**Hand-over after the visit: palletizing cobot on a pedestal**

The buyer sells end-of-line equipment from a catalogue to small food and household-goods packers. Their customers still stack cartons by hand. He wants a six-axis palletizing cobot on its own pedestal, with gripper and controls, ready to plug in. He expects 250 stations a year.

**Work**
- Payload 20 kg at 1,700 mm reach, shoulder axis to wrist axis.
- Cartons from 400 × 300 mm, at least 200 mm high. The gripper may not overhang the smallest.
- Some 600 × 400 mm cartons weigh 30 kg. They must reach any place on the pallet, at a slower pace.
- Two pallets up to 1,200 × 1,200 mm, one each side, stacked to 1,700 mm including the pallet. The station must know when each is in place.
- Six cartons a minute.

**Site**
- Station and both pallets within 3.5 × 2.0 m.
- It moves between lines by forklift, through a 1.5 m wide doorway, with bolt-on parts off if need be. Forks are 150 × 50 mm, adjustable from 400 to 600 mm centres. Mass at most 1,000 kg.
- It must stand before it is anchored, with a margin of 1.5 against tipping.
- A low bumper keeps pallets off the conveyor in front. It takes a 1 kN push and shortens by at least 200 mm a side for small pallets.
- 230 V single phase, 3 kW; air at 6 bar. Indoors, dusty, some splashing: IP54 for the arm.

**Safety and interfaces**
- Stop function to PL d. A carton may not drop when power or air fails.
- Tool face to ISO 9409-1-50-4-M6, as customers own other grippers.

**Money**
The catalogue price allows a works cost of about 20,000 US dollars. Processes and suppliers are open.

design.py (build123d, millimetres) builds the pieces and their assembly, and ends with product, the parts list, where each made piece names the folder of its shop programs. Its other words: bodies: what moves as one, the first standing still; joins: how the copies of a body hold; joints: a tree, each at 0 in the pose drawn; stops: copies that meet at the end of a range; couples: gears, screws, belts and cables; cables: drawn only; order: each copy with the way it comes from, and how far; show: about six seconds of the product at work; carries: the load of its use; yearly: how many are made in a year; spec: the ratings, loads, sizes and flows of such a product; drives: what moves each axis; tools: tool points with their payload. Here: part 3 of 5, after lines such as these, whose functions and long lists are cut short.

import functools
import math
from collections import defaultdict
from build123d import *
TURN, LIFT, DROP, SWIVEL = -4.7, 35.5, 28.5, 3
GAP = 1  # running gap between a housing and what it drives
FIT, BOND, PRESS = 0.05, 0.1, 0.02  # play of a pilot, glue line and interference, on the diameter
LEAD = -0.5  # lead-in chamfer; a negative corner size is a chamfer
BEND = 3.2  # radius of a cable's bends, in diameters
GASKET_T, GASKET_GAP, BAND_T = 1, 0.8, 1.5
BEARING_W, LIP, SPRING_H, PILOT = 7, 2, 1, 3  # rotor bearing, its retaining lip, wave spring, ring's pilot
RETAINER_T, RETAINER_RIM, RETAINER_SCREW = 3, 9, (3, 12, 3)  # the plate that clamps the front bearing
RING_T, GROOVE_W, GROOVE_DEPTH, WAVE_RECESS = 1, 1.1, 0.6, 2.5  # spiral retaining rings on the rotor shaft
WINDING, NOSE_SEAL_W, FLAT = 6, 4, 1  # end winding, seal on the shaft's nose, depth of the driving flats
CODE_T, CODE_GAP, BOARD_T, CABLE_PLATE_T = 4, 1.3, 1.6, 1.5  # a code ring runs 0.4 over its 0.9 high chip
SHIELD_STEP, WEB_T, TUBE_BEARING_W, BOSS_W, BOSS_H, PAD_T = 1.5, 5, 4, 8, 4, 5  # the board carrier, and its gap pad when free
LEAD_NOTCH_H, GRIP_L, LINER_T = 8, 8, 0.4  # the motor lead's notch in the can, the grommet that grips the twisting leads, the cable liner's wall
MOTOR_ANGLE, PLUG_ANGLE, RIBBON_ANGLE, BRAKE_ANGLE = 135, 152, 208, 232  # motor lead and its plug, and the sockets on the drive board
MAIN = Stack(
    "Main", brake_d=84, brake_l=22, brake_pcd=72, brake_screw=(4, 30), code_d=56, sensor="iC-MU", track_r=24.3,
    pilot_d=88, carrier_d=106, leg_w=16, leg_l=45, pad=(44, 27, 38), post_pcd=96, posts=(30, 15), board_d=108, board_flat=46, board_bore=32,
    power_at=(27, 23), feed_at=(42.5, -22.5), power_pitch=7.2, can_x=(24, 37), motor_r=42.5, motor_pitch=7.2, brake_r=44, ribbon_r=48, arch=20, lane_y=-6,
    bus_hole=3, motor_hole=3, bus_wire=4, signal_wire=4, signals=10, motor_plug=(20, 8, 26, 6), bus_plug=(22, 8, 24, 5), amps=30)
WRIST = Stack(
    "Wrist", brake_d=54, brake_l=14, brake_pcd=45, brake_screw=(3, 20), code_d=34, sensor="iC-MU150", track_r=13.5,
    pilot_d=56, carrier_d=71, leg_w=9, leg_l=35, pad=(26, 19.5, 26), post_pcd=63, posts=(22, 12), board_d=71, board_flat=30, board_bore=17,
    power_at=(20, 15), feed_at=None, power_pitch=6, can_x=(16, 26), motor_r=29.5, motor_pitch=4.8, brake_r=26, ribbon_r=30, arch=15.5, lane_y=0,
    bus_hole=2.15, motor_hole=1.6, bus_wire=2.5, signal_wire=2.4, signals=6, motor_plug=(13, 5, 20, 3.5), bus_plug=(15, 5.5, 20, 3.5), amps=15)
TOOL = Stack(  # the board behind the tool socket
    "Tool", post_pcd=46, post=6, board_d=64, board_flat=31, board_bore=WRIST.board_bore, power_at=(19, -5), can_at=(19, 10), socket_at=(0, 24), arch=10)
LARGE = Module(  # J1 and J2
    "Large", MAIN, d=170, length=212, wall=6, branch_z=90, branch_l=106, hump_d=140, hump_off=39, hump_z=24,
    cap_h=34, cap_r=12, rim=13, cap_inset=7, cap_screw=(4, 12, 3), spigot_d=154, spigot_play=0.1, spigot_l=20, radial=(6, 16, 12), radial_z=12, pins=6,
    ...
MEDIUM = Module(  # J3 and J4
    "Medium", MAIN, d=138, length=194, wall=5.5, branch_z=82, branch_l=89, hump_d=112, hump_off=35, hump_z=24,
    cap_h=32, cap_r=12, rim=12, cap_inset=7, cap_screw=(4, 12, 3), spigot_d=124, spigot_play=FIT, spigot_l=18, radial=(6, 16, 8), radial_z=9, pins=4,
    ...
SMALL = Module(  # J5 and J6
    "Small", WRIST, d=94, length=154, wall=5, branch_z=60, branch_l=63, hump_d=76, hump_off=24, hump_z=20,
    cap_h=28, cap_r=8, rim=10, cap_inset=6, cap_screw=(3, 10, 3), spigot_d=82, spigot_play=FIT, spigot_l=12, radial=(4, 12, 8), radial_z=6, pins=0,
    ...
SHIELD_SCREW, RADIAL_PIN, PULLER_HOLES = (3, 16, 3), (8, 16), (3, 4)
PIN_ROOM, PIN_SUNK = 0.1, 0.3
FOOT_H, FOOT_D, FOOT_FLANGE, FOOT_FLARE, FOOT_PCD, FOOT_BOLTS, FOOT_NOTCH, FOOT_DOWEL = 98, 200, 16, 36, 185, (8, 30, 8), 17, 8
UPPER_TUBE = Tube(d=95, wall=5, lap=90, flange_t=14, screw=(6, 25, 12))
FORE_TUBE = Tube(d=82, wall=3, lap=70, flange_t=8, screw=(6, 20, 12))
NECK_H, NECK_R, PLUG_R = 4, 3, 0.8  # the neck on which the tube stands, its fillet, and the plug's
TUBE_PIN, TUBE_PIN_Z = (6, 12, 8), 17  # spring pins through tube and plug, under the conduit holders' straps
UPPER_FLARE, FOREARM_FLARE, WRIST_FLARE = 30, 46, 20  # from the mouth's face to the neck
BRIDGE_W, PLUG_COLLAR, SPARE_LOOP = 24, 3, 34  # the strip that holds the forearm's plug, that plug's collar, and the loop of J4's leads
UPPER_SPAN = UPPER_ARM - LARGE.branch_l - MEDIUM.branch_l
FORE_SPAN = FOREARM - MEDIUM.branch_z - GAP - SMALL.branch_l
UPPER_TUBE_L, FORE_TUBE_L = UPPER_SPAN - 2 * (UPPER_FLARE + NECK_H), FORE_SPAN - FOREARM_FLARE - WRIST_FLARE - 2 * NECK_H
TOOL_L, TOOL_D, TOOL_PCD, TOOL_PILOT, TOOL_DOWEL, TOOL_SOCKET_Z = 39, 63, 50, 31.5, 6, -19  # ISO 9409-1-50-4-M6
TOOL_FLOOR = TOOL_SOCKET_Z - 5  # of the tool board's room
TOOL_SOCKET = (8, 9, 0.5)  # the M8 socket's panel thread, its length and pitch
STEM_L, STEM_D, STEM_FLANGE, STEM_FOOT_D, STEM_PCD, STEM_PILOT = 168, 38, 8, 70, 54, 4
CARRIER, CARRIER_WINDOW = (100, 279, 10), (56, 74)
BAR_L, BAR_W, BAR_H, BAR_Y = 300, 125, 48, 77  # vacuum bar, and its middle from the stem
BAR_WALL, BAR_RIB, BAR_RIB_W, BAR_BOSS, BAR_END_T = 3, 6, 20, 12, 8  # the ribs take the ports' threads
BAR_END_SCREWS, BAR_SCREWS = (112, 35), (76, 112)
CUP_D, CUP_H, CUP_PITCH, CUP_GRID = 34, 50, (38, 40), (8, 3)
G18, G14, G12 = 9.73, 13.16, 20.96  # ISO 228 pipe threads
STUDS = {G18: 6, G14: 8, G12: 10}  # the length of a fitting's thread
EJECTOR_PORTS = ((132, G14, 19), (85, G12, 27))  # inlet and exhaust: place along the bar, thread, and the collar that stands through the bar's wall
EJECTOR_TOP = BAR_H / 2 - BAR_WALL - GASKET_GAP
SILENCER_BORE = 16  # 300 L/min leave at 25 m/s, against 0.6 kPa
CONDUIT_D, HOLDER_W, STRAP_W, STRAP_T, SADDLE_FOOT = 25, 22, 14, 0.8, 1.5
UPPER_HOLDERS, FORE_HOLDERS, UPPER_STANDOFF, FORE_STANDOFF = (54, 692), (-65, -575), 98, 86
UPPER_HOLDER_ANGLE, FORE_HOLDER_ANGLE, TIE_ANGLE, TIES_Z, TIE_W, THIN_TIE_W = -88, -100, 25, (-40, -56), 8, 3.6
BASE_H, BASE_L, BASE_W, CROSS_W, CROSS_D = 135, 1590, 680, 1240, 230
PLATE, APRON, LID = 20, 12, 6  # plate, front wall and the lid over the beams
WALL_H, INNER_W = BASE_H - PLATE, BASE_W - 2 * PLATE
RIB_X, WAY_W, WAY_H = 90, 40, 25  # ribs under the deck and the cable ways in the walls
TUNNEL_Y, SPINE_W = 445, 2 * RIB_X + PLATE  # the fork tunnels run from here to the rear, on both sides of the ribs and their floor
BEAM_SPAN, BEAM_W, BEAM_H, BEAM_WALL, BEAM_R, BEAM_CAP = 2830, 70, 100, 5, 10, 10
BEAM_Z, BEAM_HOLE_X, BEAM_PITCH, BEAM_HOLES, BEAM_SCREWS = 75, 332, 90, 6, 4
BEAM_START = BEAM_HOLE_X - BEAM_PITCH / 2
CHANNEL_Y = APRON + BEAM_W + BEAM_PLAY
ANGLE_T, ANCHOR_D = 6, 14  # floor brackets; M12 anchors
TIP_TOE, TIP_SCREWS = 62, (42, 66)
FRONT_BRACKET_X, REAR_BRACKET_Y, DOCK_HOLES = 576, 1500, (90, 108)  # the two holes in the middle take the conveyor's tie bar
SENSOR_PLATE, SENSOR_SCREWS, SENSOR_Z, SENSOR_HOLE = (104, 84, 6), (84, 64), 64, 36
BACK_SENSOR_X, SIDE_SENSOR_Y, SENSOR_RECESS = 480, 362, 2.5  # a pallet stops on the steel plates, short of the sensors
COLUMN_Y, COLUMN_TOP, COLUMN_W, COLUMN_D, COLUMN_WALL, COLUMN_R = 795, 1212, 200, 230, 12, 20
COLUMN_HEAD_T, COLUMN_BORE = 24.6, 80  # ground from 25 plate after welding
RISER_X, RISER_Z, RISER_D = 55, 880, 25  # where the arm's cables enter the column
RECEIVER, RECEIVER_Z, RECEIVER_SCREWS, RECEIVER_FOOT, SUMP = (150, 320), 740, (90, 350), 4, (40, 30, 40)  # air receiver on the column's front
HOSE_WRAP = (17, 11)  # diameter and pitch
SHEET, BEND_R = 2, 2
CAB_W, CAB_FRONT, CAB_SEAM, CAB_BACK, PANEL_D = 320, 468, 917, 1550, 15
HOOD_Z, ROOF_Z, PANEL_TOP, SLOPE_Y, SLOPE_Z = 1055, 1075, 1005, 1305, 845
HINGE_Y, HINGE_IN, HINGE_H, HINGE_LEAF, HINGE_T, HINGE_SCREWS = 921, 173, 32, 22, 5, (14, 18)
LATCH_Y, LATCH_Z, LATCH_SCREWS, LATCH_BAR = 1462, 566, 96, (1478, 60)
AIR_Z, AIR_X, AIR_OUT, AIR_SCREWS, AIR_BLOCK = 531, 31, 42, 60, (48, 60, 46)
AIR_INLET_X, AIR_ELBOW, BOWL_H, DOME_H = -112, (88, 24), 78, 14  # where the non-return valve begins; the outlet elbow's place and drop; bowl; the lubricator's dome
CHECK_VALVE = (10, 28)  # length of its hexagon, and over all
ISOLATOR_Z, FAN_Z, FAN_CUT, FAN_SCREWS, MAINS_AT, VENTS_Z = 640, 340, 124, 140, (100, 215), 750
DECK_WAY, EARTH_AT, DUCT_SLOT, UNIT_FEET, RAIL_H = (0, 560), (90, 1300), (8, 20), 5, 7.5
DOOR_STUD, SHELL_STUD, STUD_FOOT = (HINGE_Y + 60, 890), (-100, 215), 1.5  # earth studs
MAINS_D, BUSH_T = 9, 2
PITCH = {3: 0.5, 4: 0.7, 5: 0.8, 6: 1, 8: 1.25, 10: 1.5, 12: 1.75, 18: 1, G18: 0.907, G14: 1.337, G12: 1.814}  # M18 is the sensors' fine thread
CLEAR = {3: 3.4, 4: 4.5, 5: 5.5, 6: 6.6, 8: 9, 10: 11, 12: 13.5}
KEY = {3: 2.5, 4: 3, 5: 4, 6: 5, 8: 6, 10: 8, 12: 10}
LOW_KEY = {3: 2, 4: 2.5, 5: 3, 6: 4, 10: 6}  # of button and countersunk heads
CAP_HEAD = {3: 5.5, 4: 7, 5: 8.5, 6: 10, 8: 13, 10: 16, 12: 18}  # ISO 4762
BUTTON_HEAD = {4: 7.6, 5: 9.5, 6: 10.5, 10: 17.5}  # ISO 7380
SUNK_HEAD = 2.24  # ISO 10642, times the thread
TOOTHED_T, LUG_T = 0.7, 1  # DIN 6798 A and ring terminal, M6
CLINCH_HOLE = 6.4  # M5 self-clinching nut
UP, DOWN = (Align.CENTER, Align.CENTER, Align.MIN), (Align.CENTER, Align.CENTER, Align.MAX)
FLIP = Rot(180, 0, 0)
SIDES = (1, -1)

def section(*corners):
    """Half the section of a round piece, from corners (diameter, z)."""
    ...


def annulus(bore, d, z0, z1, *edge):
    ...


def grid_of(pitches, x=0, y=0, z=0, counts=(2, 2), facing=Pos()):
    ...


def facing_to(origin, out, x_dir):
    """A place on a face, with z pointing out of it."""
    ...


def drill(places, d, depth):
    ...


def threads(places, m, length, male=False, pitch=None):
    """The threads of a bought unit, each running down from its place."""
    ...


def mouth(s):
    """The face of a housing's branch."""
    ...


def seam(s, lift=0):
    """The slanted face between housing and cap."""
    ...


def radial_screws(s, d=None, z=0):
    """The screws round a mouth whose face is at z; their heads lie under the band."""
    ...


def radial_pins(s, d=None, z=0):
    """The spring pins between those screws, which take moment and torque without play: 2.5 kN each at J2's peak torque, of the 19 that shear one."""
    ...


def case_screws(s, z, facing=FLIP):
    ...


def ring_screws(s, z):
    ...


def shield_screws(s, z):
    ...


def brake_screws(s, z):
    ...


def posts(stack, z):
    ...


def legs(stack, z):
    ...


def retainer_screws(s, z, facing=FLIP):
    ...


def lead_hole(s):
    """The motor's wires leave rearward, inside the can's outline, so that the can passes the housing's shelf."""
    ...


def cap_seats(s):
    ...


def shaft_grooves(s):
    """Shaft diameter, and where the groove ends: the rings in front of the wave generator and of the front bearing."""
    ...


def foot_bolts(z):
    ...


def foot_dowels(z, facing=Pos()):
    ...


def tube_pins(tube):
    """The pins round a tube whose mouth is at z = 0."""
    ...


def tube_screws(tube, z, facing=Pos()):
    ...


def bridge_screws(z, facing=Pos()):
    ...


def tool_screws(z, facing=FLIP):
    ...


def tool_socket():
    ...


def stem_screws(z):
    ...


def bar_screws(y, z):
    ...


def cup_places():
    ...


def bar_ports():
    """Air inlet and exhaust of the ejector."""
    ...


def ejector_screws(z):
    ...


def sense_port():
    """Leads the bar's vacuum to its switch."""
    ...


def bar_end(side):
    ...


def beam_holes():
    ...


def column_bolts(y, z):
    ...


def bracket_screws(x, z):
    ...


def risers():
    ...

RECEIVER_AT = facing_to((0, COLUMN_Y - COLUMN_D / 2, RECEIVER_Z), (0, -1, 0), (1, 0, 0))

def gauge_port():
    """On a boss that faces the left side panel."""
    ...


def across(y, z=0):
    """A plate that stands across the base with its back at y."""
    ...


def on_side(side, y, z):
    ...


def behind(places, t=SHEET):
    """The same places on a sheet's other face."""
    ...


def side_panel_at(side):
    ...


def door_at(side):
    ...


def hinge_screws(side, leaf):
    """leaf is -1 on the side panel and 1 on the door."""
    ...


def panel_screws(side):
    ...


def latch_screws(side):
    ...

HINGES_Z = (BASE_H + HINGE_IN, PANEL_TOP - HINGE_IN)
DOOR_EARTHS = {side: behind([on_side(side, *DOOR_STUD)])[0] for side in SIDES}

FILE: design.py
def make_earth_stud():
    """M6 x 12, with a flange for the toothed washer to bite on."""
    with BuildPart() as p:
        revolve(section((0, 0), (13, 0), (13, STUD_FOOT), (6, STUD_FOOT), (6, 12, LEAD), (0, 12)), Axis.Z)
    return p.part


def make_earth_nut():
    """ISO 4032 M6."""
    with BuildPart() as p:
        with BuildSketch():
            RegularPolygon(5, 6, major_radius=False)
            Circle(3, mode=Mode.SUBTRACT)
        extrude(amount=5.2)
    return p.part


def make_toothed_washer():
    """DIN 6798 A for M6, pressed flat."""
    with BuildPart() as p:
        with BuildSketch():
            Circle(5.5)
            Circle(3.2, mode=Mode.SUBTRACT)
            with PolarLocations(5.5, 12):
                Rectangle(2.4, 0.6, mode=Mode.SUBTRACT)
        extrude(amount=TOOTHED_T)
    return p.part


def make_earth_lug():
    with BuildPart() as p:
        with BuildSketch():
            with Locations((0, 8)):
                SlotCenterToCenter(16, 12, rotation=90)
            Circle(CLEAR[6] / 2, mode=Mode.SUBTRACT)
        extrude(amount=LUG_T)
    return p.part


# Round units held in a hole by a nut: thread, its length, bore, and the head's corners (diameter, height)
PANEL_UNITS = {
    "Signal socket": (12, 12, 0, [(16, 0), (16, 3), (13, 3), (13, 6, 1)]),
    "Pallet sensor": (18, 50, 0, [(14, 0), (14, 0.5)]),
    "Air bulkhead": (20, 16, 10, [(25, 0), (25, 7), (19, 7), (19, 22, 2)]),
    "Gland M20": (20, 14, 14.5, [(26, 0), (26, 5), (23, 5), (23, 18, 4)]),
    "Mains gland": (20, 14, MAINS_D, [(26, 0), (26, 5), (23, 5), (23, 18, 4)]),
    "Dump valve": (25, 20, 0, [(36, 0), (36, 6), (31, 6), (31, 14, 4)]),
    "Conduit gland": (32, 12, CONDUIT_D + 1, [(40, 0), (40, 6), (35, 6), (35, 18, 2)]),
    "Pallet lamp": (32, 14, 0, [(50, 0), (50, 9, 2), (44, 9), (44, 15), (50, 15, 2), (50, 24, 3)]),
    "Push button": (22, 36, 0, [(29, 0), (29, 7, 1), (23, 7), (23, 9, 1)]),
    "Teach button": (22, 36, 0, [(29, 0), (29, 7, 1), (23, 7), (23, 12, 1)]),
    "Release selector": (22, 46, 0, [(29, 0), (29, 7, 1), (23, 7), (23, 9, 1)]),
    "Release switch": (22, 46, 0, [(29, 0), (29, 7, 1), (18, 7), (18, 9, 1)]),
    "Stop button": (22, 46, 0, [(30, 0), (30, 12), (22, 12), (22, 20), (40, 20), (40, 31, 6)]),
    "Isolator knob": (22, 16, 0, [(64, 0), (64, 8, 2), (44, 8), (44, 30, 4)]),
}
WRAP_Z = HOOD_Z + PANEL_UNITS["Gland M20"][3][-1][1]
WRAP_L = COLUMN_TOP + HOOD_Z - 2 * WRAP_Z


def fine_pitch(m):
    return 1 if m < 20 else 1.5


def make_panel_unit(name):
    m, length, bore, head = PANEL_UNITS[name]
    with BuildPart() as p:
        revolve(section((bore, -length), (m, -length, LEAD), (m, 0), *head, (bore, head[-1][1])), Axis.Z)
    return p.part


def make_selector():
    """Turned by the rib on its knob; by itself it frees nothing."""
    d, top = PANEL_UNITS["Release selector"][3][-1][:2]
    with BuildPart() as p:
        add(make_panel_unit("Release selector"))
        with BuildSketch(Plane.XY.offset(top)):
            SlotOverall(d - 3, 5)
        extrude(amount=9)
    return p.part


def make_key_switch():
    """A lock's barrel with its keyway. The key comes out only at off, and is kept away from the station."""
    top = PANEL_UNITS["Release switch"][3][-1][1]
    with BuildPart() as p:
        add(make_panel_unit("Release switch"))
        with Locations((0, 0, top)):
            Box(2.2, 8, 20, align=DOWN, mode=Mode.SUBTRACT)
    return p.part


def make_dump_valve():
    """A quarter turn of its knob blows the receiver's condensate, and then its air, out of the spout below."""
    length = PANEL_UNITS["Dump valve"][1]
    spout = Pos(0, -21, 3) * Rot(90, 0, 0)
    with BuildPart() as p:
        add(make_panel_unit("Dump valve"))
        with Locations(spout):
            Cylinder(2.8, 6, align=DOWN)
        drill([spout], 4, 16)
        drill([Pos(0, 0, -length) * FLIP], 10, 14)
    return p.part


def make_locknut(m):
    with BuildPart() as p:
        with BuildSketch():
            RegularPolygon(m / 2 + 3, 6, major_radius=False)
            Circle(m / 2, mode=Mode.SUBTRACT)
        extrude(amount=5)
    return p.part


def make_isolator():
    with BuildPart() as p:
        Box(54, 64, 62, align=UP)
        drill([FLIP], 22, 18)
    return p.part


def hinge_holes(leaf):
    return [Pos(-HINGE_T, leaf * HINGE_SCREWS[0], k * HINGE_SCREWS[1] / 2) * Rot(0, -90, 0) for k in SIDES]


def make_hinge_leaf(leaf):
    """About its pin on z; x points out of the cabinet and y toward the door. leaf -1 has the pin, 1 the middle knuckle."""
    middle = HINGE_H / 3
    with BuildPart() as p:
        Box(HINGE_T, HINGE_LEAF, HINGE_H, align=(Align.MAX, Align.MIN if leaf > 0 else Align.MAX, Align.CENTER))
        if leaf > 0:
            Cylinder(HINGE_T + 0.2, HINGE_H, mode=Mode.SUBTRACT)
            Box(HINGE_T, 2 * HINGE_T, middle, align=(Align.MAX, Align.MIN, Align.CENTER))
            Cylinder(HINGE_T, middle)
            Cylinder(2.05, middle, mode=Mode.SUBTRACT)
        else:
            Cylinder(HINGE_T, HINGE_H)
            Cylinder(HINGE_T + 0.2, middle + 0.1, mode=Mode.SUBTRACT)
            Cylinder(2, HINGE_H)
        drill(hinge_holes(leaf), 4, HINGE_T)
    return p.part


def make_latch_body():
    with BuildPart() as p:
        with BuildSketch():
            RectangleRounded(28, LATCH_SCREWS + 28, 8)
        extrude(amount=5)
        Cylinder(11, PANEL_D + SHEET - 0.1, align=DOWN)
        drill([Pos(0, 0, 5)], 12.1, 30)
        drill(grid_of((0, LATCH_SCREWS), counts=(1, 2), facing=FLIP), 4, 5)
    return p.part


def make_latch_handle():
    back = PANEL_D + SHEET
    with BuildPart() as p:
        with BuildSketch(Plane.XY.offset(5.1)):
            RectangleRounded(18, LATCH_SCREWS + 12, 6)
        extrude(amount=4)
        with Locations((0, 0, 5.1)):
            Cylinder(6, back + 5.1, align=DOWN)
        with Locations((0, 0, -back)):
            Box(8, 8, 3, align=DOWN)
    return p.part

def make_latch_cam():
    with BuildPart() as p:
        with BuildSketch():
            with Locations((11, 0)):
                SlotCenterToCenter(22, 18)
            Rectangle(8.1, 8.1, mode=Mode.SUBTRACT)
        extrude(amount=-3)
    return p.part


def air_units():
    """The regulator's and the lubricator's middle; z is up, and the cabinet's face is y = 0."""
    return [Pos(side * AIR_X, -AIR_OUT, 0) for side in (-1, 1)]


def air_mounts():
    return [Pos(side * AIR_SCREWS / 2, 0, 0) * Rot(-90, 0, 0) for side in SIDES]


def make_air_body():
    """Shut-off valve, filter-regulator, lubricator and outlet elbow on their bracket; the ports are G1/4."""
    width, height, depth = AIR_BLOCK
    with BuildPart() as p:
        with Locations(*air_units()):
            Box(width, depth, height)
        fillet(p.edges().filter_by(Axis.Z), 5)
        Box(AIR_SCREWS + 20, 9, 30, align=(Align.CENTER, Align.MAX, Align.CENTER))
        Box(2 * AIR_X - width, AIR_OUT + 16, 34, align=(Align.CENTER, Align.MAX, Align.CENTER))
        with Locations((0, -AIR_OUT, 0)):
            Cylinder(8, -AIR_INLET_X, rotation=(0, -90, 0), align=UP)
            Cylinder(9, AIR_ELBOW[0] + 8, rotation=(0, 90, 0), align=UP)
        with Locations((AIR_ELBOW[0], -AIR_OUT, 0)):
            Cylinder(7.5, AIR_ELBOW[1], align=DOWN)
        with Locations(air_units()[1] * Pos(0, 0, height / 2)):
            Cylinder(8, DOME_H, align=UP)
        drill(air_mounts(), 5, 8)
    return p.part


def make_air_knob():
    with BuildPart() as p:
        revolve(section((0, 0), (40, 0), (40, 10), (36, 10), (35, 50, 3), (0, 50)), Axis.Z)
    return p.part


def make_air_bowl():
    with BuildPart() as p:
        revolve(section((0, 0), (40, 0), (40, -12), (36, -12), (35, -BOWL_H, 8), (0, -BOWL_H)), Axis.Z)
        with PolarLocations(18, 4, 0):
            with Locations((0, 0, -44)):
                Box(4, 7, 44, mode=Mode.SUBTRACT)
    return p.part


def make_bowl_latch():
    """The slide that locks a bowl's bayonet; it lies on the bowl's collar."""
    with BuildPart() as p:
        with BuildSketch():
            with Locations((0, -20)):
                RectangleRounded(16, 8, 1.5)
            Circle(20, mode=Mode.SUBTRACT)
        extrude(amount=-18)
    return p.part


def make_fluted_knob(d, height):
    """The filter's drain cock, the lubricator's adjuster, or the outlet's tube nut."""
    with BuildPart() as p:
        with BuildSketch():
            Circle(d / 2)
            with PolarLocations(d / 2 + 0.5, 10):
                Circle(1.2, mode=Mode.SUBTRACT)
        extrude(amount=height)
    return p.part


def make_check_valve():
    """A hexagon body, and the DN 7.2 plug for the supply hose's quick coupling."""
    body, tip = CHECK_VALVE
    with BuildPart() as p:
        with BuildSketch():
            RegularPolygon(8.5, 6, major_radius=False)
        extrude(amount=body)
        revolve(section((0, body), (12, body), (12, tip - 13), (9.5, tip - 12), (9.5, tip - 9), (12, tip - 8), (12, tip - 5), (10, tip - 4), (10, tip, LEAD), (0, tip)), Axis.Z)
        drill([Pos(0, 0, tip)], 7.2, tip - body)
    return p.part


def make_hose_wrap():
    """Round the hose and the valve's cable between their glands; its turns are drawn as rings."""
    d, pitch = HOSE_WRAP
    with BuildPart() as p:
        revolve(annulus(d - 2, d, 0, WRAP_L), Axis.Z)
        for z in range(pitch, WRAP_L - 1, pitch):
            revolve(annulus(d - 1, d + 1, z - 0.5, z + 0.5), Axis.Z, mode=Mode.SUBTRACT)
    return p.part


def make_air_cover():
    with BuildPart() as p:
        with BuildSketch():
            RectangleRounded(34, 46, 4)
        extrude(amount=4)
    return p.part


def make_air_gauge():
    with BuildPart() as p:
        revolve(section((0, 0), (26, 0), (26, 4, 1), (22, 4), (22, 3), (0, 3)), Axis.Z)
    return p.part


def make_air_lever():
    with BuildPart() as p:
        revolve(annulus(16, 26, -18, 18, 2), Axis.Z)
    return p.part


# ---------------------------------------------------------------- screws, nuts and pins
def shank(m, length):
    return [(m, -length + 0.6 * PITCH[m]), (m - 1.2 * PITCH[m], -length), (0, -length)]


def socket(size, top, depth):
    with BuildSketch(Plane.XY.offset(top)) as key:
        RegularPolygon(size / 2, 6, major_radius=False)
    extrude(key.sketch, -depth, mode=Mode.SUBTRACT)


def make_cap_screw(m, length):
    with BuildPart() as p:
        revolve(section((0, m), (CAP_HEAD[m], m, -m / 10), (CAP_HEAD[m], 0), (m, 0), *shank(m, length)), Axis.Z)
        socket(KEY[m], m, 0.55 * m)
    return p.part


def make_button_screw(m, length):
    d, height = BUTTON_HEAD[m], 0.55 * m
    with BuildPart() as p:
        revolve(section((0, height), (0.5 * d, height), (0.9 * d, 0.4 * height), (d, 0.15 * height), (d, 0), (m, 0), *shank(m, length)), Axis.Z)
        socket(LOW_KEY[m], height, 0.35 * m)
    return p.part


def make_sunk_screw(m, length):
    with BuildPart() as p:
        revolve(section((0, 0), (SUNK_HEAD * m, 0), (m, -(SUNK_HEAD - 1) * m / 2), *shank(m, length)), Axis.Z)
        socket(LOW_KEY[m], 0, 0.4 * m)
    return p.part


def make_clinch_nut():
    with BuildPart() as p:
        revolve(section((5, -0.9), (CLINCH_HOLE, -0.9), (CLINCH_HOLE, 0), (8.7, 0), (8.7, 2), (5, 2)), Axis.Z)
    return p.part


def make_dowel(d, length):
    with BuildPart() as p:
        revolve(section((0, 0), (d, 0, -d / 10), (d, length, -d / 10), (0, length)), Axis.Z)
    return p.part


def make_spring_pin(d, length):
    """ISO 8750, closed up in its hole; its two and a quarter coils are drawn as one wall."""
    fitted = d + PIN_ROOM + 2 * PRESS
    with BuildPart() as p:
        revolve(section((0.65 * d, -length), (fitted, -length, -d / 10), (fitted, 0, -d / 10), (0.65 * d, 0)), Axis.Z)
    return p.part


# ================================================================ where the copies stand, what holds them, and the order of assembly
places, bodies, pieces = defaultdict(list), defaultdict(list, frame=[]), {}
joins, joints, couples, drives, stops = [], [], [], [], []
X, Y, Z = Vector(1, 0, 0), Vector(0, 1, 0), Vector(0, 0, 1)
ARM_GREY, BASE_GREY, WHITE, GREEN = "#aebfcb paint", "#a9b8c3 paint", "#f3f6f7 paint", "#1f9a62 plastic"
STEEL, SHEET_STEEL, ALUMINIUM = "mild steel S235", "steel DC01", "aluminium 6061-T6"


def made(name, material, finish):
    pieces[name] = {"folder": name.lower().replace(" ", "_"), "material": material, "finish": finish}
    return name


def bought(name, what, finish=None, **more):
    pieces[name] = {"bought": what, **({"finish": finish} if finish else {}), **more}
    return name


def stand(piece, at, body="frame"):
    """Stands copies of a piece at one place or several, and gives their names."""
    names = []
    for place in at if isinstance(at, list) else [at]:
        places[piece].append(place)
        names.append(f"{piece}-{len(places[piece])}")
    bodies[body] += names
    return names


def out_of(at):
    return Plane(at).z_dir


def put(names, way, travel=300):
    return {"put": names, "from": way, "travel": travel}


def put_round(names, *moves):
    """Put in round a corner; the moves lead from its place outward."""
    return {"put": names, "path": list(moves)}


def group(name, steps, way, travel=300):
    """Built aside, then put in as one."""
    return [{"group": name, "steps": steps}, put(["@" + name], way, travel)]


def join(these, those, how):
    joins.extend([a, b, how] for a in these for b in those)


def screw_in(kind, m, length, at, body="frame", travel=None):
    """Stands screws at the places, and gives one step for those that go the same way."""
    standard, finish = {
        "Cap": ("ISO4762", "blackened steel"), "Bright": ("ISO4762", "zinc steel"), "Sunk": ("ISO10642", "zinc steel"),
        "Button": ("ISO7380", "blackened steel"), "Panel": ("ISO7380", "zinc steel")}[kind]
    ways = defaultdict(list)
    for name, place in zip(stand(bought(f"{kind} screw M{m}x{length}", f"{standard} M{m}x{length}", finish), at, body), at):
        ways[tuple(round(v, 6) + 0.0 for v in out_of(place))].append(name)
    return [put(names, way, travel or length + 10) for way, names in ways.items()]


def within(at, local):
    return [at * place for place in local]


# ---------------------------------------------------------------- the arm's six frames
def next_joint(housing, s, angle, following):
    """The housing whose branch takes this joint's output."""
    return housing * Rot(0, 0, angle) * Pos(0, 0, -GAP) * mouth(following).inverse()


FOOT_AT = Pos(0, COLUMN_Y, COLUMN_TOP + FOOT_H)
J1 = FOOT_AT * Pos(0, 0, GAP) * Rot(0, 0, TURN)
J2 = J1 * mouth(LARGE) * Pos(0, 0, GAP) * Rot(0, 0, -90 - LIFT)
UPPER_AT = J2 * mouth(LARGE)
J3 = UPPER_AT * Pos(0, 0, UPPER_SPAN) * FLIP * mouth(MEDIUM).inverse()
J4 = next_joint(J3, MEDIUM, LIFT + DROP - 180, MEDIUM)
FORE_AT = J4 * Pos(0, 0, -GAP)
J5 = FORE_AT * Pos(0, 0, -FORE_SPAN) * mouth(SMALL).inverse()
J6 = next_joint(J5, SMALL, 90 + DROP, SMALL)
TOOL_AT = J6 * Pos(0, 0, -GAP) * Rot(0, 0, SWIVEL)
FACE_OF_TOOL = TOOL_AT * Pos(0, 0, -TOOL_L)
CARRIER_AT = FACE_OF_TOOL * Pos(0, 0, -STEM_L - CARRIER[2])
BARS_AT = [CARRIER_AT * Pos(0, side * BAR_Y, -BAR_H / 2) for side in SIDES]
BRIDGE_AT = FORE_AT * Pos(0, 0, FORE_TUBE.flange_t + PILOT - FOREARM_FLARE)
FOOT_PLUG, FOREARM_PLUG = FOOT_AT * Pos(0, 0, -FOOT_H / 2), BRIDGE_AT * Pos(0, 0, CABLE_PLATE_T + PLUG_COLLAR - WRIST.bus_plug[2])
TOOL_BOARD_AT = TOOL_AT * Pos(0, 0, GAP + SMALL.recess_z - TOOL.post) * FLIP

# What each size is rated for: gear size, motor, the gear's average and repeated peak N m, brake N m, degrees a second, and grams.
# The speeds are the motors' rated ones over the ratios, at a back voltage of about 40 V. The brakes stay under the gears' momentary limits
RATINGS = {
    "Large": dict(size=45, motor="1.5 kW 6.8 Nm 2150 rpm", rated=819, peak=1147, brake=8, speed=80,
                  grams=dict(wave=860, flex=300, ring=710, inner=670, outer=1120, stator=1620, rotor=700, body=680, disc=110, bearing=33, tube_bearing=7)),
    "Medium": dict(size=32, motor="850 W 3.3 Nm 2450 rpm", rated=281, peak=459, brake=4, speed=120,
                   grams=dict(wave=340, flex=220, ring=430, inner=400, outer=670, stator=760, rotor=340, body=660, disc=100, bearing=26, tube_bearing=6)),
    "Small": dict(size=20, motor="300 W 0.9 Nm 3150 rpm", rated=64, peak=107, brake=1.2, speed=180,
                  grams=dict(wave=80, flex=80, ring=115, inner=150, outer=250, stator=240, rotor=75, body=140, disc=30, bearing=22, tube_bearing=4)),
}


def lane_x(s):
    """The middle of the gap between motor can and wall, where the cables run down to the branch."""
    return (s.can_d / 2 + s.r - s.wall) / 2


def bus_plug_at(s):
    return Pos(lane_x(s), 0, s.branch_z + BEND * s.stack.bus_wire + 1)


def motor_plug_at(s):
    """In the hump, beside the boards."""
    return Rot(0, 0, PLUG_ANGLE) * Pos(s.plug_r, 0, s.driver_z + BOARD_T + 4 - s.stack.motor_plug[2])


def bus_plug(stack, at, body):
    """Each joint's leads end in plugs that are reached through its mouths, so that it is closed on the bench and changed as a whole.
    The contacts of the lead through the shaft are latched into their plug after threading."""
    what = f"keyed in-line plug and socket 60 V, two {stack.amps} A and {stack.signals} signal crimp contacts"
    return stand(bought(f"{stack.name} bus plug", what, "black plastic", material="PA6"), at, body)


def cable_grip(name, stack, leads):
    what = f"split cable clamp grommet for three {leads.bus_wire} mm leads, {stack.board_bore} mm hole"
    return bought(f"{name} cable grip", what, "black rubber", material="rubber EPDM")


def ball_bearing(name, series, bore, d, width, grams, at, inner_body, outer_body, suffix="2RS"):
    what = f"sealed ball bearing {series}{bore // 5 if bore >= 20 else 2:02d}-{suffix}, {bore} x {d} x {width}"
    return [stand(bought(f"{name} {ring} ring", what, "steel", grams=grams / 2), at, body) for ring, body in (("inner", inner_body), ("outer", outer_body))]


def module(axis, s, at, mouth_at, case, output, span):
    """Stands the pieces of one joint. case and output are the bodies of its housing and its flange; gives its steps of assembly.
    It comes apart in the reverse order: only stator, magnets, output tube and liner are bonded.
    The shaft's rear end is backed while the wave generator goes on, which spares the bearings."""
    n, k, rating = s.name, s.stack, RATINGS[s.name]
    grams, rotor, rear = rating["grams"], f"{axis} rotor", out_of(at)
    out = mouth_at * Pos(0, 0, GAP)
    gear = f"strain wave reducer, hat type, size {rating['size']}, {s.ratio}:1"
    motor = f"frameless servo motor {s.stator_d} mm 48 V {rating['motor']}"
    roller = f"crossed roller bearing {s.roller_bore} x {s.gear_d} x {s.roller_w}, {s.roller_d} mm rollers"
    brake = f"spring-applied brake 24 V {rating['brake']} Nm"
    seats = [at * Pos(0, 0, z) for z in (s.can_z + LIP, s.can_end)]

    shaft = stand(made(f"{n} rotor shaft", "alloy steel 42CrMo4", "steel"), at, rotor)
    magnets = stand(bought(f"{n} magnet ring", motor, "nickel", grams=grams["rotor"]), at, rotor)
    inner, outer = ball_bearing(f"{n} bearing", 68, *s.bearing, BEARING_W, grams["bearing"], seats, rotor, case, "2RS C3")  # the front one's rings are both pressed
    retainer = stand(made(f"{n} bearing plate", STEEL, "blackened steel"), at * Pos(0, 0, s.can_floor), case)
    wave_ring, bearing_ring = (
        stand(bought(f"Retaining ring {d}", f"spiral retaining ring for a {d} mm shaft, {RING_T} thick", "blackened steel", material="spring steel"), at * Pos(0, 0, z), rotor) for d, z in shaft_grooves(s))
    can = stand(made(f"{n} motor can", ALUMINIUM, "aluminium"), at, case)
    bush = stand(bought("Large lead bush" if s is LARGE else "Lead bush", f"cable grommet bush {s.lead_d - 1.5:g} x {s.lead_d}", "black rubber", material="rubber EPDM"), at * lead_hole(s), case)
    stator = stand(bought(f"{n} stator", motor, "copper", grams=grams["stator"]), at, case)
    spring = stand(bought(f"{n} wave spring", f"wave spring {s.bearing[1]} mm, 2.5 free, 1 fitted", "blackened steel", material="spring steel"), seats[1] * Pos(0, 0, BEARING_W), case)
    shield = stand(made(f"{n} end shield", ALUMINIUM, "aluminium"), at, case)
    wave = stand(bought(f"{n} wave generator", gear, "steel", grams=grams["wave"]), at, rotor)
    housing = stand(made(f"{n} housing", "aluminium A356", ARM_GREY), at, case)
    flex = stand(bought(f"{n} flexspline", gear, "steel", grams=grams["flex"]), at, case)
    ring = stand(bought(f"{n} rigid ring", gear, "steel", grams=grams["ring"]), out, output)
    rollers = stand(bought(f"{n} roller outer ring", roller, "steel", grams=grams["outer"]), at, case)
    rollers += stand(bought(f"{n} roller inner ring", roller, "steel", grams=grams["inner"], threads=threads(ring_screws(s, s.roller_z), s.ring_screw[0], s.roller_neck - 0.5)), out, output)
    seal = stand(bought(f"{n} output seal", f"lip seal {s.land_d} x {s.gear_d} x {s.seal_w}", "black rubber", material="rubber NBR"), at * Pos(0, 0, 0.5), case)
    flange = stand(made(f"{n} output flange", "aluminium 7075-T6", "aluminium"), out, output)
    nose = stand(bought(f"{n} nose seal", f"lip seal {s.nose_d} x {s.nose_seal_d} x {NOSE_SEAL_W}", "black rubber", material="rubber NBR"), out * Pos(0, 0, s.nose_seal_z), output)
    tube = stand(made(f"{n} output tube", "stainless steel 304", "stainless steel"), out, output)
    liner = stand(bought(f"{n} cable liner", f"nylon liner sleeve for a {s.tube_bore} mm bore", "white plastic", material="PA6"), out, output)
    brakes = stand(bought(f"{n} brake body", brake, "blackened steel", grams=grams["body"]), at, case)
    brakes += stand(bought(f"{n} brake disc", brake, "steel", grams=grams["disc"]), at, rotor)
    motor_code, output_code = (
        stand(bought(f"{n} {which} code ring", f"two-track nonius encoder ring {bore} x {k.code_d}, magnetic, on a steel hub bored H5", "dark grey plastic", material="stainless steel 420"), place, body)
        for which, bore, place, body in (("motor", s.nose_d, at * Pos(0, 0, s.motor_code_z), rotor), ("output", s.tube_seat, out * Pos(0, 0, s.output_code_z), output)))
    tiers = [stand(spacer(3, length), within(at, posts(k, z)), case) for length, z in zip(k.posts, (s.step_z, s.driver_z + BOARD_T))]
    reader = stand(made(f"{k.name} reading board", "FR4", "green plastic"), at * Pos(0, 0, s.reader_z), case)
    carrier = stand(made(f"{n} board carrier", ALUMINIUM, "aluminium"), at, case)
    tube_inner, tube_outer = ball_bearing(f"{n} tube bearing", 67, *s.tube_bearing, TUBE_BEARING_W, grams["tube_bearing"], at * Pos(0, 0, s.web_z), output, case)
    pad = bought(f"{k.name} gap pad", f"thermal gap pad 6 W/mK, {PAD_T} mm, insulating, adhesive on one side", "#8fa3c8 rubber", material="silicone")
    pad = stand(pad, at * Rot(0, 0, MOTOR_ANGLE) * Pos(0, 0, s.web_top + BOSS_H / 2), case)
    driver = stand(made(f"{k.name} drive board", "FR4", "green plastic"), at * Pos(0, 0, s.driver_z), case)
    grip = stand(cable_grip("J4", k, WRIST) if axis == "J4" else cable_grip(k.name, k, k), at * Pos(0, 0, s.driver_z - BOSS_H / 2), case)
    spider = stand(made(f"{k.name} cable plate", "aluminium 5052-H32", "aluminium"), at * Pos(0, 0, s.plate_z), case)
    motor_plug = stand(bought(f"{k.name} motor plug", f"keyed in-line plug and socket 60 V, three {k.amps} A contacts, twice that briefly", "yellow plastic", material="PA6"), at * motor_plug_at(s), case)
    gasket = stand(made(f"{n} cap gasket", "rubber NBR", "grey rubber"), at * Location(seam(s, (GASKET_GAP - GASKET_T) / 2)), case)
    cap = stand(made(f"{n} cap", "PC-ABS", GREEN), at, case)

    for these, those, how in (
            (magnets, shaft, "glue"), (inner + wave + motor_code, shaft, "press"), (stator, can, "glue"), (outer[:1], can, "press"), (bush, shield, "press"), (seal, housing, "press"),
            (nose, flange, "press"), (tube, flange, "glue"), (liner, tube, "glue"), (output_code, tube, "press"), (tube_outer, carrier, "press"), (pad, carrier, "glue"), (grip, driver, "press")):
        join(these, those, how)

    base_side = axis in ("J1", "J2")  # these two housings turn on a fixed output; the others carry the next link on theirs
    joints.append({"name": axis, "type": "hinge", "on": output if base_side else case, "moves": case if base_side else output, "at": at.position, "axis": rear, "range": span})
    joints.append({"name": rotor, "type": "hinge", "on": case, "moves": rotor, "at": at.position, "axis": rear})
    couples.append({"follows": rotor, "drive": axis, "ratio": (s.ratio + 1) * (-1 if base_side else 1), "between": wave + (flex if base_side else ring), "unit": True})
    drives.append({"joint": axis, "by": stator + magnets, "rated": rating["rated"], "peak": rating["peak"], "speed": rating["speed"], "brake": True})

    spindle = [put(shaft, rear), put(magnets, rear), put([inner[1], outer[1]], rear)]
    cartridge = [
        put(can, rear), put([inner[0], outer[0]], rear), put(retainer, rear), *screw_in("Sunk", *RETAINER_SCREW[:2], within(at, retainer_screws(s, s.can_z)), case),
        put(stator, rear), *group(f"{axis} spindle", spindle, rear), {"put": bearing_ring, "in_place": "wound"}, put(spring, rear), put(shield, rear), put(bush, rear, 20),
        *screw_in("Cap", *SHIELD_SCREW[:2], within(at, shield_screws(s, s.step_z)), case)]
    return [
        put(housing, rear), *group(f"{axis} motor", cartridge, -rear), put(flex, -rear), put(rollers, -rear),
        *screw_in("Cap", *s.case_screw[:2], within(at, case_screws(s, s.roller_z)), case), put(ring, -rear), put(wave, -rear), {"put": wave_ring, "in_place": "wound"}, put(seal, -rear),
        *group(f"{axis} output", [put(flange, rear), put(nose, rear), put(tube, rear), put(liner, rear)], -rear),
        *screw_in("Cap", *s.ring_screw[:2], within(out, ring_screws(s, s.recess_z)), output),
        put(brakes, rear), *screw_in("Cap", *k.brake_screw, within(at, brake_screws(s, s.brake_z + k.brake_l)), case),
        put(motor_code, rear), put(tiers[0], rear), put(reader, rear), *screw_in("Cap", 3, 6, within(at, posts(k, s.reader_z + BOARD_T)), case), put(output_code, rear),
        *group(f"{axis} carrier", [put(carrier, rear), put(tube_inner + tube_outer, -rear)], rear), *screw_in("Cap", 3, k.leg_l + 5, within(at, legs(k, s.web_top)), case),
        put(pad, rear), put(driver, rear), put(grip, rear), put(tiers[1], rear), put(spider, rear), *screw_in("Cap", 3, 6, within(at, posts(k, s.plate_z + CABLE_PLATE_T)), case),
        put(motor_plug, rear), put(bus_plug(k, at * bus_plug_at(s), case), Plane(at).x_dir, 80),
        put(gasket, rear), put(cap, rear), *screw_in("Cap", *s.cap_screw[:2], within(at, cap_seats(s)), case)]


def spacer(m, length):
    return bought(f"Spacer M{m}x{length}", f"hexagon spacer M{m} x {length}, male-female", "brass", threads=threads([Pos()], m, 5, True) + threads([Pos(0, 0, length)], m, min(7, length - 1)))


def pin_in(d, length, at, body, host):
    """Stands spring pins at the places, and gives a step for each; their hollows are shut with sealant."""
    name = bought(f"Spring pin {d}x{length}", f"coiled spring pin ISO 8750 {d} x {length}, {d + 0.4} across when free", "blackened steel", material="spring steel")
    pins = stand(name, [place * Pos(0, 0, -PIN_SUNK) for place in at], body)
    join(pins, host, "press")
    return [put([pin], out_of(place), 2 * length) for pin, place in zip(pins, at)]


def couple(s, at, body, spigot):
    """The radial pins and screws of a mouth, and the band that is stretched over them; the spigot's end is set in sealant.
    To change a joint, the pins are punched through into the spigot's hollow."""
    steps = pin_in(*RADIAL_PIN, within(at, radial_pins(s)), body, [spigot]) if s.pins else []
    steps += screw_in("Sunk", *s.radial[:2], within(at, radial_screws(s)), body)
    return steps + [{"put": stand(made(f"{s.name} band", "silicone", "#aebfcb rubber"), at, body), "in_place": "opened"}]


def link(name, size, length, neck_at, ends, body):
    """A tube and its two ends, each (end, place, flange). An end is screwed to its flange first.
    The laps are etched, primed and bonded with toughened epoxy; the pins go in before it sets, and line up the two ends."""
    tube_at = neck_at * Pos(0, 0, NECK_H)
    tube = stand(made(name, ALUMINIUM, ARM_GREY), tube_at, body)
    steps = [put(tube, out_of(tube_at))]
    for (end, at, flange), face in zip(ends, (tube_at, tube_at * Pos(0, 0, length) * FLIP)):
        piece, way, neck = stand(made(end, ALUMINIUM, ARM_GREY), at, body), -out_of(face), face * Pos(0, 0, -NECK_H)
        if flange:
            plug = stand(made(flange, ALUMINIUM, ARM_GREY), neck, body)
            steps += group(end.lower(), [put(piece, way), put(plug, -way), *screw_in("Bright", *size.screw[:2], within(neck, tube_screws(size, 0)), body)], way)
        else:
            plug = piece
            steps.append(put(piece, way))
        join(tube, plug, "glue")
        steps += pin_in(*TUBE_PIN[:2], within(face, tube_pins(size)), body, plug + tube)
    return steps, tube


def forearm_plug():
    """It is reached through the root's mouth; J4's leads lie in a loop before it."""
    body, rear = "forearm", out_of(FORE_AT)
    what = f"keyed snap-in panel plug and socket with sprung clips, 60 V, two {WRIST.amps} A and {WRIST.signals} signal crimp contacts"
    bridge = stand(made("Plug bridge", "aluminium 5052-H32", "aluminium"), BRIDGE_AT, body)
    plug = stand(bought("Forearm plug", what, "black plastic", material="PA6"), FOREARM_PLUG, body)
    join(plug, bridge, "snap")
    return [put(bridge, rear), *screw_in("Cap", 3, 6, within(BRIDGE_AT, bridge_screws(CABLE_PLATE_T)), body), put(plug, rear)]


def tool_end(spigot):
    """The tool board stands in J6's output flange, and the tool flange covers it."""
    body, outward = "tool", -out_of(TOOL_AT)
    feet = stand(spacer(3, TOOL.post), within(TOOL_BOARD_AT, posts(TOOL, -TOOL.post)), body)
    board = stand(made("Tool board", "FR4", "green plastic"), TOOL_BOARD_AT, body)
    grip = stand(cable_grip("Wrist", TOOL, WRIST), TOOL_BOARD_AT * Pos(0, 0, 3 - GRIP_L), body)
    flange = stand(made("Tool flange", ALUMINIUM, ARM_GREY), TOOL_AT, body)
    plug = bought("Tool socket", "M8 8-pin tool socket with screw cap, panel thread M8 x 0.5", "nickel", threads=threads([Pos()], *TOOL_SOCKET[:2], True, TOOL_SOCKET[2]))
    blank = stand(bought("Blanking plug", f"rubber blanking plug for a {TOOL_PILOT} mm hole", "black rubber", material="rubber EPDM"), TOOL_AT * Pos(0, 0, TOOL_FLOOR), body)
    join(grip, board, "press")
    join(blank, flange, "press")
    return [
        put(feet, outward), put(board, outward), *screw_in("Cap", 3, 6, within(TOOL_BOARD_AT, posts(TOOL, BOARD_T)), body), put(grip, outward),
        *group("tool flange", [put(flange, -outward), put(blank, -outward)], outward),
        *couple(SMALL, TOOL_AT, body, spigot), put(stand(plug, TOOL_AT * tool_socket(), body), out_of(TOOL_AT * tool_socket()), 30)]


def holders(name, tube, at, heights, angle, body):
    steps, what = [], f"conduit holder for a {name.lower()} tube, with its band clamp"
    for z in heights:
        place = at * Pos(0, 0, z) * Rot(0, 0, angle)
        strap = stand(bought(f"{name} strap", what, "stainless steel", material="stainless steel 304", flexible=True), place, body)
        saddle = stand(bought(f"{name} holder", what, "black plastic", material="PA6"), place, body)
        join(strap + saddle, tube, "clamp")
        steps += [put(saddle, Plane(place).x_dir, 80), {"put": strap, "in_place": "threaded"}]
    return steps


def arm():
    """The screws of arm and gripper are set with thread locker; the caps' have a dry nylon patch instead, as the liquid cracks PC-ABS.
    The gears' screws are of class 12.9."""
    foot = stand(made("Foot", ALUMINIUM, ARM_GREY), FOOT_AT)
    dowels = stand(bought("Foot dowel", f"ISO2338 {FOOT_DOWEL}x20"), within(FOOT_AT, foot_dowels(-FOOT_H - 10)))
    join(dowels, ["Column head-1"], "press")
    steps = [put(dowels, Z), put(foot, Z), *screw_in("Cap", *FOOT_BOLTS[:2], within(FOOT_AT, foot_bolts(FOOT_FLANGE - FOOT_H))), put(bus_plug(MAIN, FOOT_PLUG, "frame"), Z)]

    def last(piece):
        return f"{piece}-{len(places[piece])}"

    def add_joint(axis, s, at, mouth_at, case, output, span, spigot=None):
        """A joint goes on with its own spigot, or with its branch over the spigot named, and is screwed there."""
        own = at * mouth(s)
        steps.extend(group(axis, module(axis, s, at, mouth_at, case, output, span), -out_of(own) if spigot else out_of(at)))
        steps.extend(couple(s, own, case, spigot) if spigot else couple(s, mouth_at, output, last(f"{s.name} output flange")))

    # The ranges are the joints' own; in use the controller narrows them to spare the cabinet and the conduit
    bend = LIFT + DROP
    add_joint("J1", LARGE, J1, FOOT_AT, "shoulder", "frame", [-360 - TURN, 360 - TURN])
    add_joint("J2", LARGE, J2, J1 * mouth(LARGE), "upper arm", "shoulder", [LIFT - 360, LIFT + 360])
    ends = [("Shoulder end", UPPER_AT, "Upper arm flange"), ("Elbow end", J3 * mouth(MEDIUM), "Upper arm flange")]
    upper, upper_tube = link("Upper arm tube", UPPER_TUBE, UPPER_TUBE_L, UPPER_AT * Pos(0, 0, UPPER_FLARE), ends, "upper arm")
    steps += group("upper arm", upper, out_of(UPPER_AT)) + couple(LARGE, UPPER_AT, "upper arm", last("Shoulder end"))
    add_joint("J3", MEDIUM, J3, J4 * mouth(MEDIUM), "upper arm", "elbow", [-165 - bend, 165 - bend], last("Elbow end"))
    add_joint("J4", MEDIUM, J4, FORE_AT, "elbow", "forearm", [-360, 360], last("Medium output flange"))
    ends = [("Forearm root", FORE_AT, "Forearm flange"), ("Wrist end", J5 * mouth(SMALL), None)]
    fore, fore_tube = link("Forearm tube", FORE_TUBE, FORE_TUBE_L, FORE_AT * Pos(0, 0, -FOREARM_FLARE) * FLIP, ends, "forearm")
    steps += group("forearm", fore + forearm_plug(), -out_of(FORE_AT)) + couple(MEDIUM, FORE_AT, "forearm", last("Medium output flange"))
    add_joint("J5", SMALL, J5, J6 * mouth(SMALL), "forearm", "wrist", [90 - DROP - 360, 90 - DROP + 360], last("Wrist end"))
    add_joint("J6", SMALL, J6, TOOL_AT, "wrist", "tool", [-360 - SWIVEL, 360 - SWIVEL], last("Small output flange"))
    steps += tool_end(last("Small output flange"))
    return steps + holders("Upper arm", upper_tube, UPPER_AT, UPPER_HOLDERS, UPPER_HOLDER_ANGLE, "upper arm") + holders("Forearm", fore_tube, FORE_AT, FORE_HOLDERS, FORE_HOLDER_ANGLE, "forearm")


def fitting(name, what, finish, thread):
    return bought(name, what, finish, threads=threads([Pos()], thread, STUDS[thread], True))


def vacuum_bar(at):
    """Cups and the ejector's screws are set in thread sealant. The ejector slides in from the bar's end, and is lifted into its holes."""
    bar = stand(made("Vacuum bar", "aluminium 6063-T6", "#46525c paint"), at, "tool")
    ports = [threads([port], thread, STUDS[thread] + 4)[0] for port, (_, thread, _) in zip(bar_ports(), EJECTOR_PORTS)]
    what = "multi-stage vacuum ejector with non-return flaps, 6 bar, 190 L/min, inlet G1/4, exhaust G1/2"
    ejector = stand(bought("Ejector", what, "black plastic", grams=140, threads=ports + threads(ejector_screws(EJECTOR_TOP), 4, 10)), at, "tool")
    gasket = stand(made("Ejector gasket", "rubber NBR", "black rubber"), at * Pos(0, 0, EJECTOR_TOP + (GASKET_GAP - GASKET_T) / 2), "tool")
    inlet, exhaust = within(at, bar_ports())
    fittings = stand(fitting("Air fitting", "push-in fitting G1/4 for 8 mm tube", "white plastic", G14), inlet, "tool")
    fittings += stand(fitting("Silencer", f"free-flow silencer G1/2, {SILENCER_BORE} mm bore", "light grey plastic", G12), exhaust, "tool")
    fittings += stand(fitting("Sense fitting", "push-in fitting G1/8 for 6 mm tube", "white plastic", G18), at * sense_port(), "tool")
    unit = ejector[0].lower()
    steps = [put(bar, Z), {"group": unit, "steps": [put(ejector, Z), put(gasket, Z)]}, put_round(["@" + unit], Z * -5, Plane(at).x_dir * 200)]
    steps += [*screw_in("Cap", 4, 12, within(at, ejector_screws(BAR_H / 2)), "tool"), put(fittings, Z, 40)]
    for side in SIDES:
        end = at * bar_end(side)
        steps += [
            put(stand(made("Bar gasket", "rubber NBR", "black rubber"), end * Pos(0, 0, (GASKET_GAP - GASKET_T) / 2), "tool"), out_of(end), 30),
            put(stand(made("Bar end", ALUMINIUM, "#23282d paint"), end * Pos(0, 0, GASKET_GAP), "tool"), out_of(end), 30),
            *screw_in("Sunk", 4, 16, within(end, grid_of(BAR_END_SCREWS, z=GASKET_GAP + BAR_END_T)), "tool")]
    cup = bought("Cup", f"bellows suction cup {CUP_D} mm on a G1/8 nipple with flow valve", "#1c7be0 rubber", grams=14, threads=threads([Pos()], G18, 6, True))
    return steps + [put(stand(cup, within(at, cup_places()), "tool"), -Z, 30)]


def gripper():
    dowel = stand(bought("Tool dowel", f"ISO2338 {TOOL_DOWEL}x14"), FACE_OF_TOOL * Pos(TOOL_PCD / 2, 0, -6), "tool")
    stem = stand(made("Stem", ALUMINIUM, "aluminium"), FACE_OF_TOOL, "tool")
    join(dowel, ["Tool flange-1"], "press")
    steps = [put(dowel, -Z, 30), put(stem, -Z, 30), *screw_in("Cap", 6, 16, within(FACE_OF_TOOL, tool_screws(-STEM_FLANGE)), "tool", STEM_L + 30)]
    steps += [put(stand(made("Carrier", ALUMINIUM, "aluminium"), CARRIER_AT, "tool"), -Z), *screw_in("Sunk", 6, 20, within(CARRIER_AT, stem_screws(0)), "tool")]
    for k, (side, at) in enumerate(zip(SIDES, BARS_AT)):
        steps += group(f"bar {k + 1}", vacuum_bar(at), -Z) + screw_in("Cap", 5, 16, within(CARRIER_AT, bar_screws(side * BAR_Y, CARRIER[2])), "tool")
    ties = []
    for name, width, finish, heights in (("Conduit tie", TIE_W, "black plastic", TIES_Z), ("Thin tie", THIN_TIE_W, "white plastic", [sum(TIES_Z) / 2])):
        ties += stand(bought(name, f"cable tie strap {width} mm", finish, material="PA6", flexible=True), [FACE_OF_TOOL * Pos(0, 0, z) * Rot(0, 0, TIE_ANGLE) for z in heights], "tool")
    join(ties, stem, "tie")
    return steps + [{"put": ties, "in_place": "tied"}]


# ---------------------------------------------------------------- the station
def lengthwise(x, t, y=0, z=0):
    """A plate that stands along the base with its outer face at x."""
    return facing_to((x - t if x > 0 else x, y, z), (1, 0, 0), (0, 1, 0))


def panel_unit(name, what, finish, at, t=SHEET, opening=None):
    """A round unit through a hole, and its nut; inside the cabinet the nut is brought in through an opening."""
    m, length = PANEL_UNITS[name][:2]
    unit = bought(name, what, finish, material="PA6", threads=threads([Pos()], m, length, True, fine_pitch(m)))
    nut = bought(f"Locknut M{m}", f"locknut M{m} x {fine_pitch(m)}", "nickel", threads=threads([Pos(0, 0, 5)], m, 5, False, fine_pitch(m)))
    nuts, way = stand(nut, behind(at, t)), out_of(at[0])
    return [put(stand(unit, at), way, length + 10), put_round(nuts, way * -110, opening) if opening else put(nuts, -way, length + 5)]

SENSOR_SEATS = [
    at for side in SIDES for at in (facing_to((side * BACK_SENSOR_X, CROSS_D, SENSOR_Z), (0, 1, 0), (-1, 0, 0)), facing_to((side * BASE_W / 2, SIDE_SENSOR_Y, SENSOR_Z), (side, 0, 0), (0, side, 0)))]


def base():
    """MIG welded upside down on the deck, then painted."""
    def part(name, at):
        return stand(made(name, STEEL, BASE_GREY), at)

    deck = part("Deck", Pos(0, 0, WALL_H))
    bars = part("Crossbar wall", across(CHANNEL_Y + PLATE, PLATE)) + part("Crossbar back", across(CROSS_D, PLATE))
    sides = part("Stem side", [lengthwise(side * BASE_W / 2, PLATE) for side in SIDES])
    wall = part("Pocket wall", across(TUNNEL_Y))
    rear = part("Rear wall", across(BASE_L))
    ribs = part("Rear rib", [lengthwise(side * SPINE_W / 2, PLATE, TUNNEL_Y, PLATE) for side in SIDES])
    ends = part("Crossbar end", [lengthwise(side * CROSS_W / 2, PLATE) for side in SIDES])
    lid = part("Channel lid", Pos(0, APRON, BASE_H - LID))
    front = part("Front wall", across(APRON))
    floors = part("Front floor", Pos()) + part("Rear floor", Pos(0, TUNNEL_Y, 0))
    join(deck, bars + sides + wall + rear + ribs + ends + lid, "weld")
    join(front, lid + ends + floors[:1], "weld")
    join(wall, sides + ribs + floors, "weld")
    join(sides, floors[:1], "weld")
    join(ribs, rear + floors[1:], "weld")
    join(rear, floors[1:], "weld")
    runner = part("Beam runner", Pos(0, APRON + BEAM_W / 2, PLATE))
    join(ends + runner, floors[:1], "weld")
    steps = [put(names, -Z) for names in (deck, bars, sides, wall, rear, ribs, lid, ends, front, floors[1:])]
    steps += group("front floor", [put(floors[:1], Z), put(runner, Z)], -Z)

    for side in SIDES:
        at = Pos(0, APRON + BEAM_W / 2, BEAM_Z) * Rot(0, 90 - 90 * side, 0) * Pos(BEAM_START, 0, 0)
        tip = facing_to((side * (BEAM_SPAN / 2), APRON + BEAM_W / 2, 0), (side, 0, 0), (0, side, 0))
        beam, cap = part("Beam", at), part("Beam cap", tip * Pos(0, BEAM_Z, -BEAM_CAP))
        nuts = part("Nut bar", at * Pos(0, BEAM_WALL - BEAM_W / 2, 0) * Rot(-90, 0, 0))
        join(beam, cap + nuts, "weld")
        steps += group(f"beam {beam[0][-1]}", [put(beam, Z), put(nuts, X * -side, 600), put(cap, X * side)], X * side, 400)
        steps += screw_in("Button", 10, 30, [across(0) * Pos(side * x, BEAM_Z, 0) for x in beam_holes()[:BEAM_SCREWS]])
        steps += [put(part("Tip foot", tip), X * side, 50), *screw_in("Cap", 8, 16, within(tip, grid_of(TIP_SCREWS, 0, BEAM_Z, ANGLE_T)))]
        for at in (across(0) * Pos(side * FRONT_BRACKET_X, 0, 0), facing_to((side * BASE_W / 2, REAR_BRACKET_Y, 0), (side, 0, 0), (0, side, 0))):
            steps += [put(part("Floor bracket", at), out_of(at), 50), *screw_in("Cap", 8, 16, within(at, bracket_screws(0, ANGLE_T)))]
    for at in SENSOR_SEATS:
        holder, t = part("Sensor plate", at), SENSOR_PLATE[2]
        eye = panel_unit("Pallet sensor", "photoelectric sensor M18 24 V", "black plastic", [at * Pos(0, 0, t - SENSOR_RECESS)], t - SENSOR_RECESS)
        steps += group(f"sensor {holder[0][-1]}", [put(holder, out_of(at)), *eye], out_of(at), 80) + screw_in("Sunk", 5, 16, within(at, grid_of(SENSOR_SCREWS, z=t)))

    foot, tube = part("Column foot", Pos(0, COLUMN_Y, BASE_H)), part("Column", Pos(0, COLUMN_Y, BASE_H + PLATE))
    head = part("Column head", Pos(0, COLUMN_Y, COLUMN_TOP - COLUMN_HEAD_T))
    join(tube, foot + head, "weld")
    steps += group("column", [put(foot, Z), put(tube, Z), put(head, Z)], Z) + screw_in("Cap", 12, 35, column_bolts(COLUMN_Y, BASE_H + PLATE))
    for name, hole, at, host in (("Riser bush", RISER_D, within(Pos(0, COLUMN_Y, BASE_H + PLATE), risers()), tube), ("Deck bush", WAY_W, [Pos(*DECK_WAY, BASE_H)], deck)):
        bushes = stand(bought(name, f"cable grommet bush for a {hole} mm hole", "black rubber", material="rubber EPDM"), at)
        join(bushes, host, "press")
        steps.append(put(bushes, out_of(at[0]), 30))
    receiver = bought("Air receiver", "air receiver 5 L 16 bar, with drain sump and 24 V pressure switch", "#1f5fd0 paint", grams=3600, threads=threads([gauge_port()], G18, STUDS[G18] + 2))
    gauge = stand(fitting("Receiver gauge", "pressure gauge 40 mm, 0 to 10 bar, G1/8 at the back", "black plastic", G18), RECEIVER_AT * gauge_port())
    return steps + [put(stand(receiver, RECEIVER_AT), -Y), *screw_in("Cap", 6, 16, within(RECEIVER_AT, grid_of(RECEIVER_SCREWS, z=RECEIVER_FOOT))), put(gauge, -X, 30)]


def earth_lug(at, body="frame"):
    washer = stand(bought("Toothed washer", "toothed lock washer DIN 6798 A, M6", "zinc steel", material="spring steel"), at, body)
    return [washer, stand(bought("Earth lug", "ring terminal M6 for the earth wire", "nickel"), at * Pos(0, 0, TOOTHED_T), body)]


def earth_stud(at, sheet, body="frame"):
    """A stud that is welded on and masked before coating, then its washer, lug and nut."""
    stud = stand(bought("Earth stud", "earthing weld stud M6 x 12, 13 mm flange", "steel", material=STEEL, threads=threads([Pos(0, 0, 12)], 6, 12 - STUD_FOOT, True)), at, body)
    join(stud, sheet, "weld")
    return [stud, *earth_lug(at * Pos(0, 0, STUD_FOOT), body), stand(bought("Earth nut", "ISO4032 M6"), at * Pos(0, 0, STUD_FOOT + TOOTHED_T + LUG_T), body)]


def door(side):
    """Door and side panel are hinged together on the bench, and screwed on from outside as one."""
    name = "right" if side > 0 else "left"
    leaf, latch, way = f"{name} door", f"{name} latch", X * side
    hinge, lock = "surface hinge 44 x 32, 180 degrees", "quarter-turn cabinet latch with detent, key lock and adjustable cam"
    pins = [facing_to((side * (CAB_W / 2 + HINGE_T), HINGE_Y, z), (0, 0, side), (side, 0, 0)) for z in HINGES_Z]
    at = on_side(side, LATCH_Y, LATCH_Z)
    sheet = stand(made(f"{name.title()} door", SHEET_STEEL, WHITE), door_at(side), leaf)
    fixed = stand(bought("Hinge frame leaf", hinge, "black paint", material="zinc", threads=threads(hinge_holes(-1), 4, HINGE_T)), pins)
    moving = stand(bought("Hinge door leaf", hinge, "black paint", material="zinc", threads=threads(hinge_holes(1), 4, HINGE_T)), pins, leaf)
    body = stand(bought("Latch body", lock, "chrome", material="zinc", threads=threads(grid_of((0, LATCH_SCREWS), counts=(1, 2), facing=FLIP), 4, 5)), at, leaf)
    handle = stand(bought("Latch handle", lock, "chrome", material="zinc"), at, latch)
    cam = stand(bought("Latch cam", lock, "zinc steel"), at * Rot(0, 0, 90 - 90 * side) * Pos(0, 0, -PANEL_D - SHEET), latch)
    joints.append({"name": latch, "type": "hinge", "on": leaf, "moves": latch, "at": at.position, "axis": way, "range": [0, 90], "holds_by": handle + body})
    joints.append({"name": leaf, "type": "hinge", "on": "frame", "moves": leaf, "at": pins[0].position, "axis": Z * -side, "range": [0, 180], "after": {latch: 90}, "holds_by": "hand"})
    stops.extend([{"joint": leaf, "at": 0, "between": sheet + ["Latch bar-1"]}, {"joint": leaf, "at": 180, "between": [moving[0], fixed[0]]}])
    steps = [put(sheet, way), *[put(names, -way, 30) for names in earth_stud(DOOR_EARTHS[side], sheet, leaf)]]
    steps += [put([fixed[0], moving[0]], way), put([fixed[1], moving[1]], way), *screw_in("Button", 4, 6, behind(hinge_screws(side, 1)), leaf)]
    steps += [put(body + handle, way), *screw_in("Button", 4, 6, behind(latch_screws(side)), leaf)]
    # The cam is screwed on with the door open; with the door shut, its way in is the fan's opening
    by_fan = put_round(cam, way * (PANEL_D + 40 - CAB_W / 2), Z * (FAN_Z - LATCH_Z), way * -80, Y * 200)
    steps += [put(stand(made("Side panel", SHEET_STEEL, WHITE), side_panel_at(side)), -way), *screw_in("Button", 4, 6, behind(hinge_screws(side, -1)))]
    return group(leaf, steps, way) + screw_in("Panel", 5, 8, panel_screws(side)) + [by_fan]
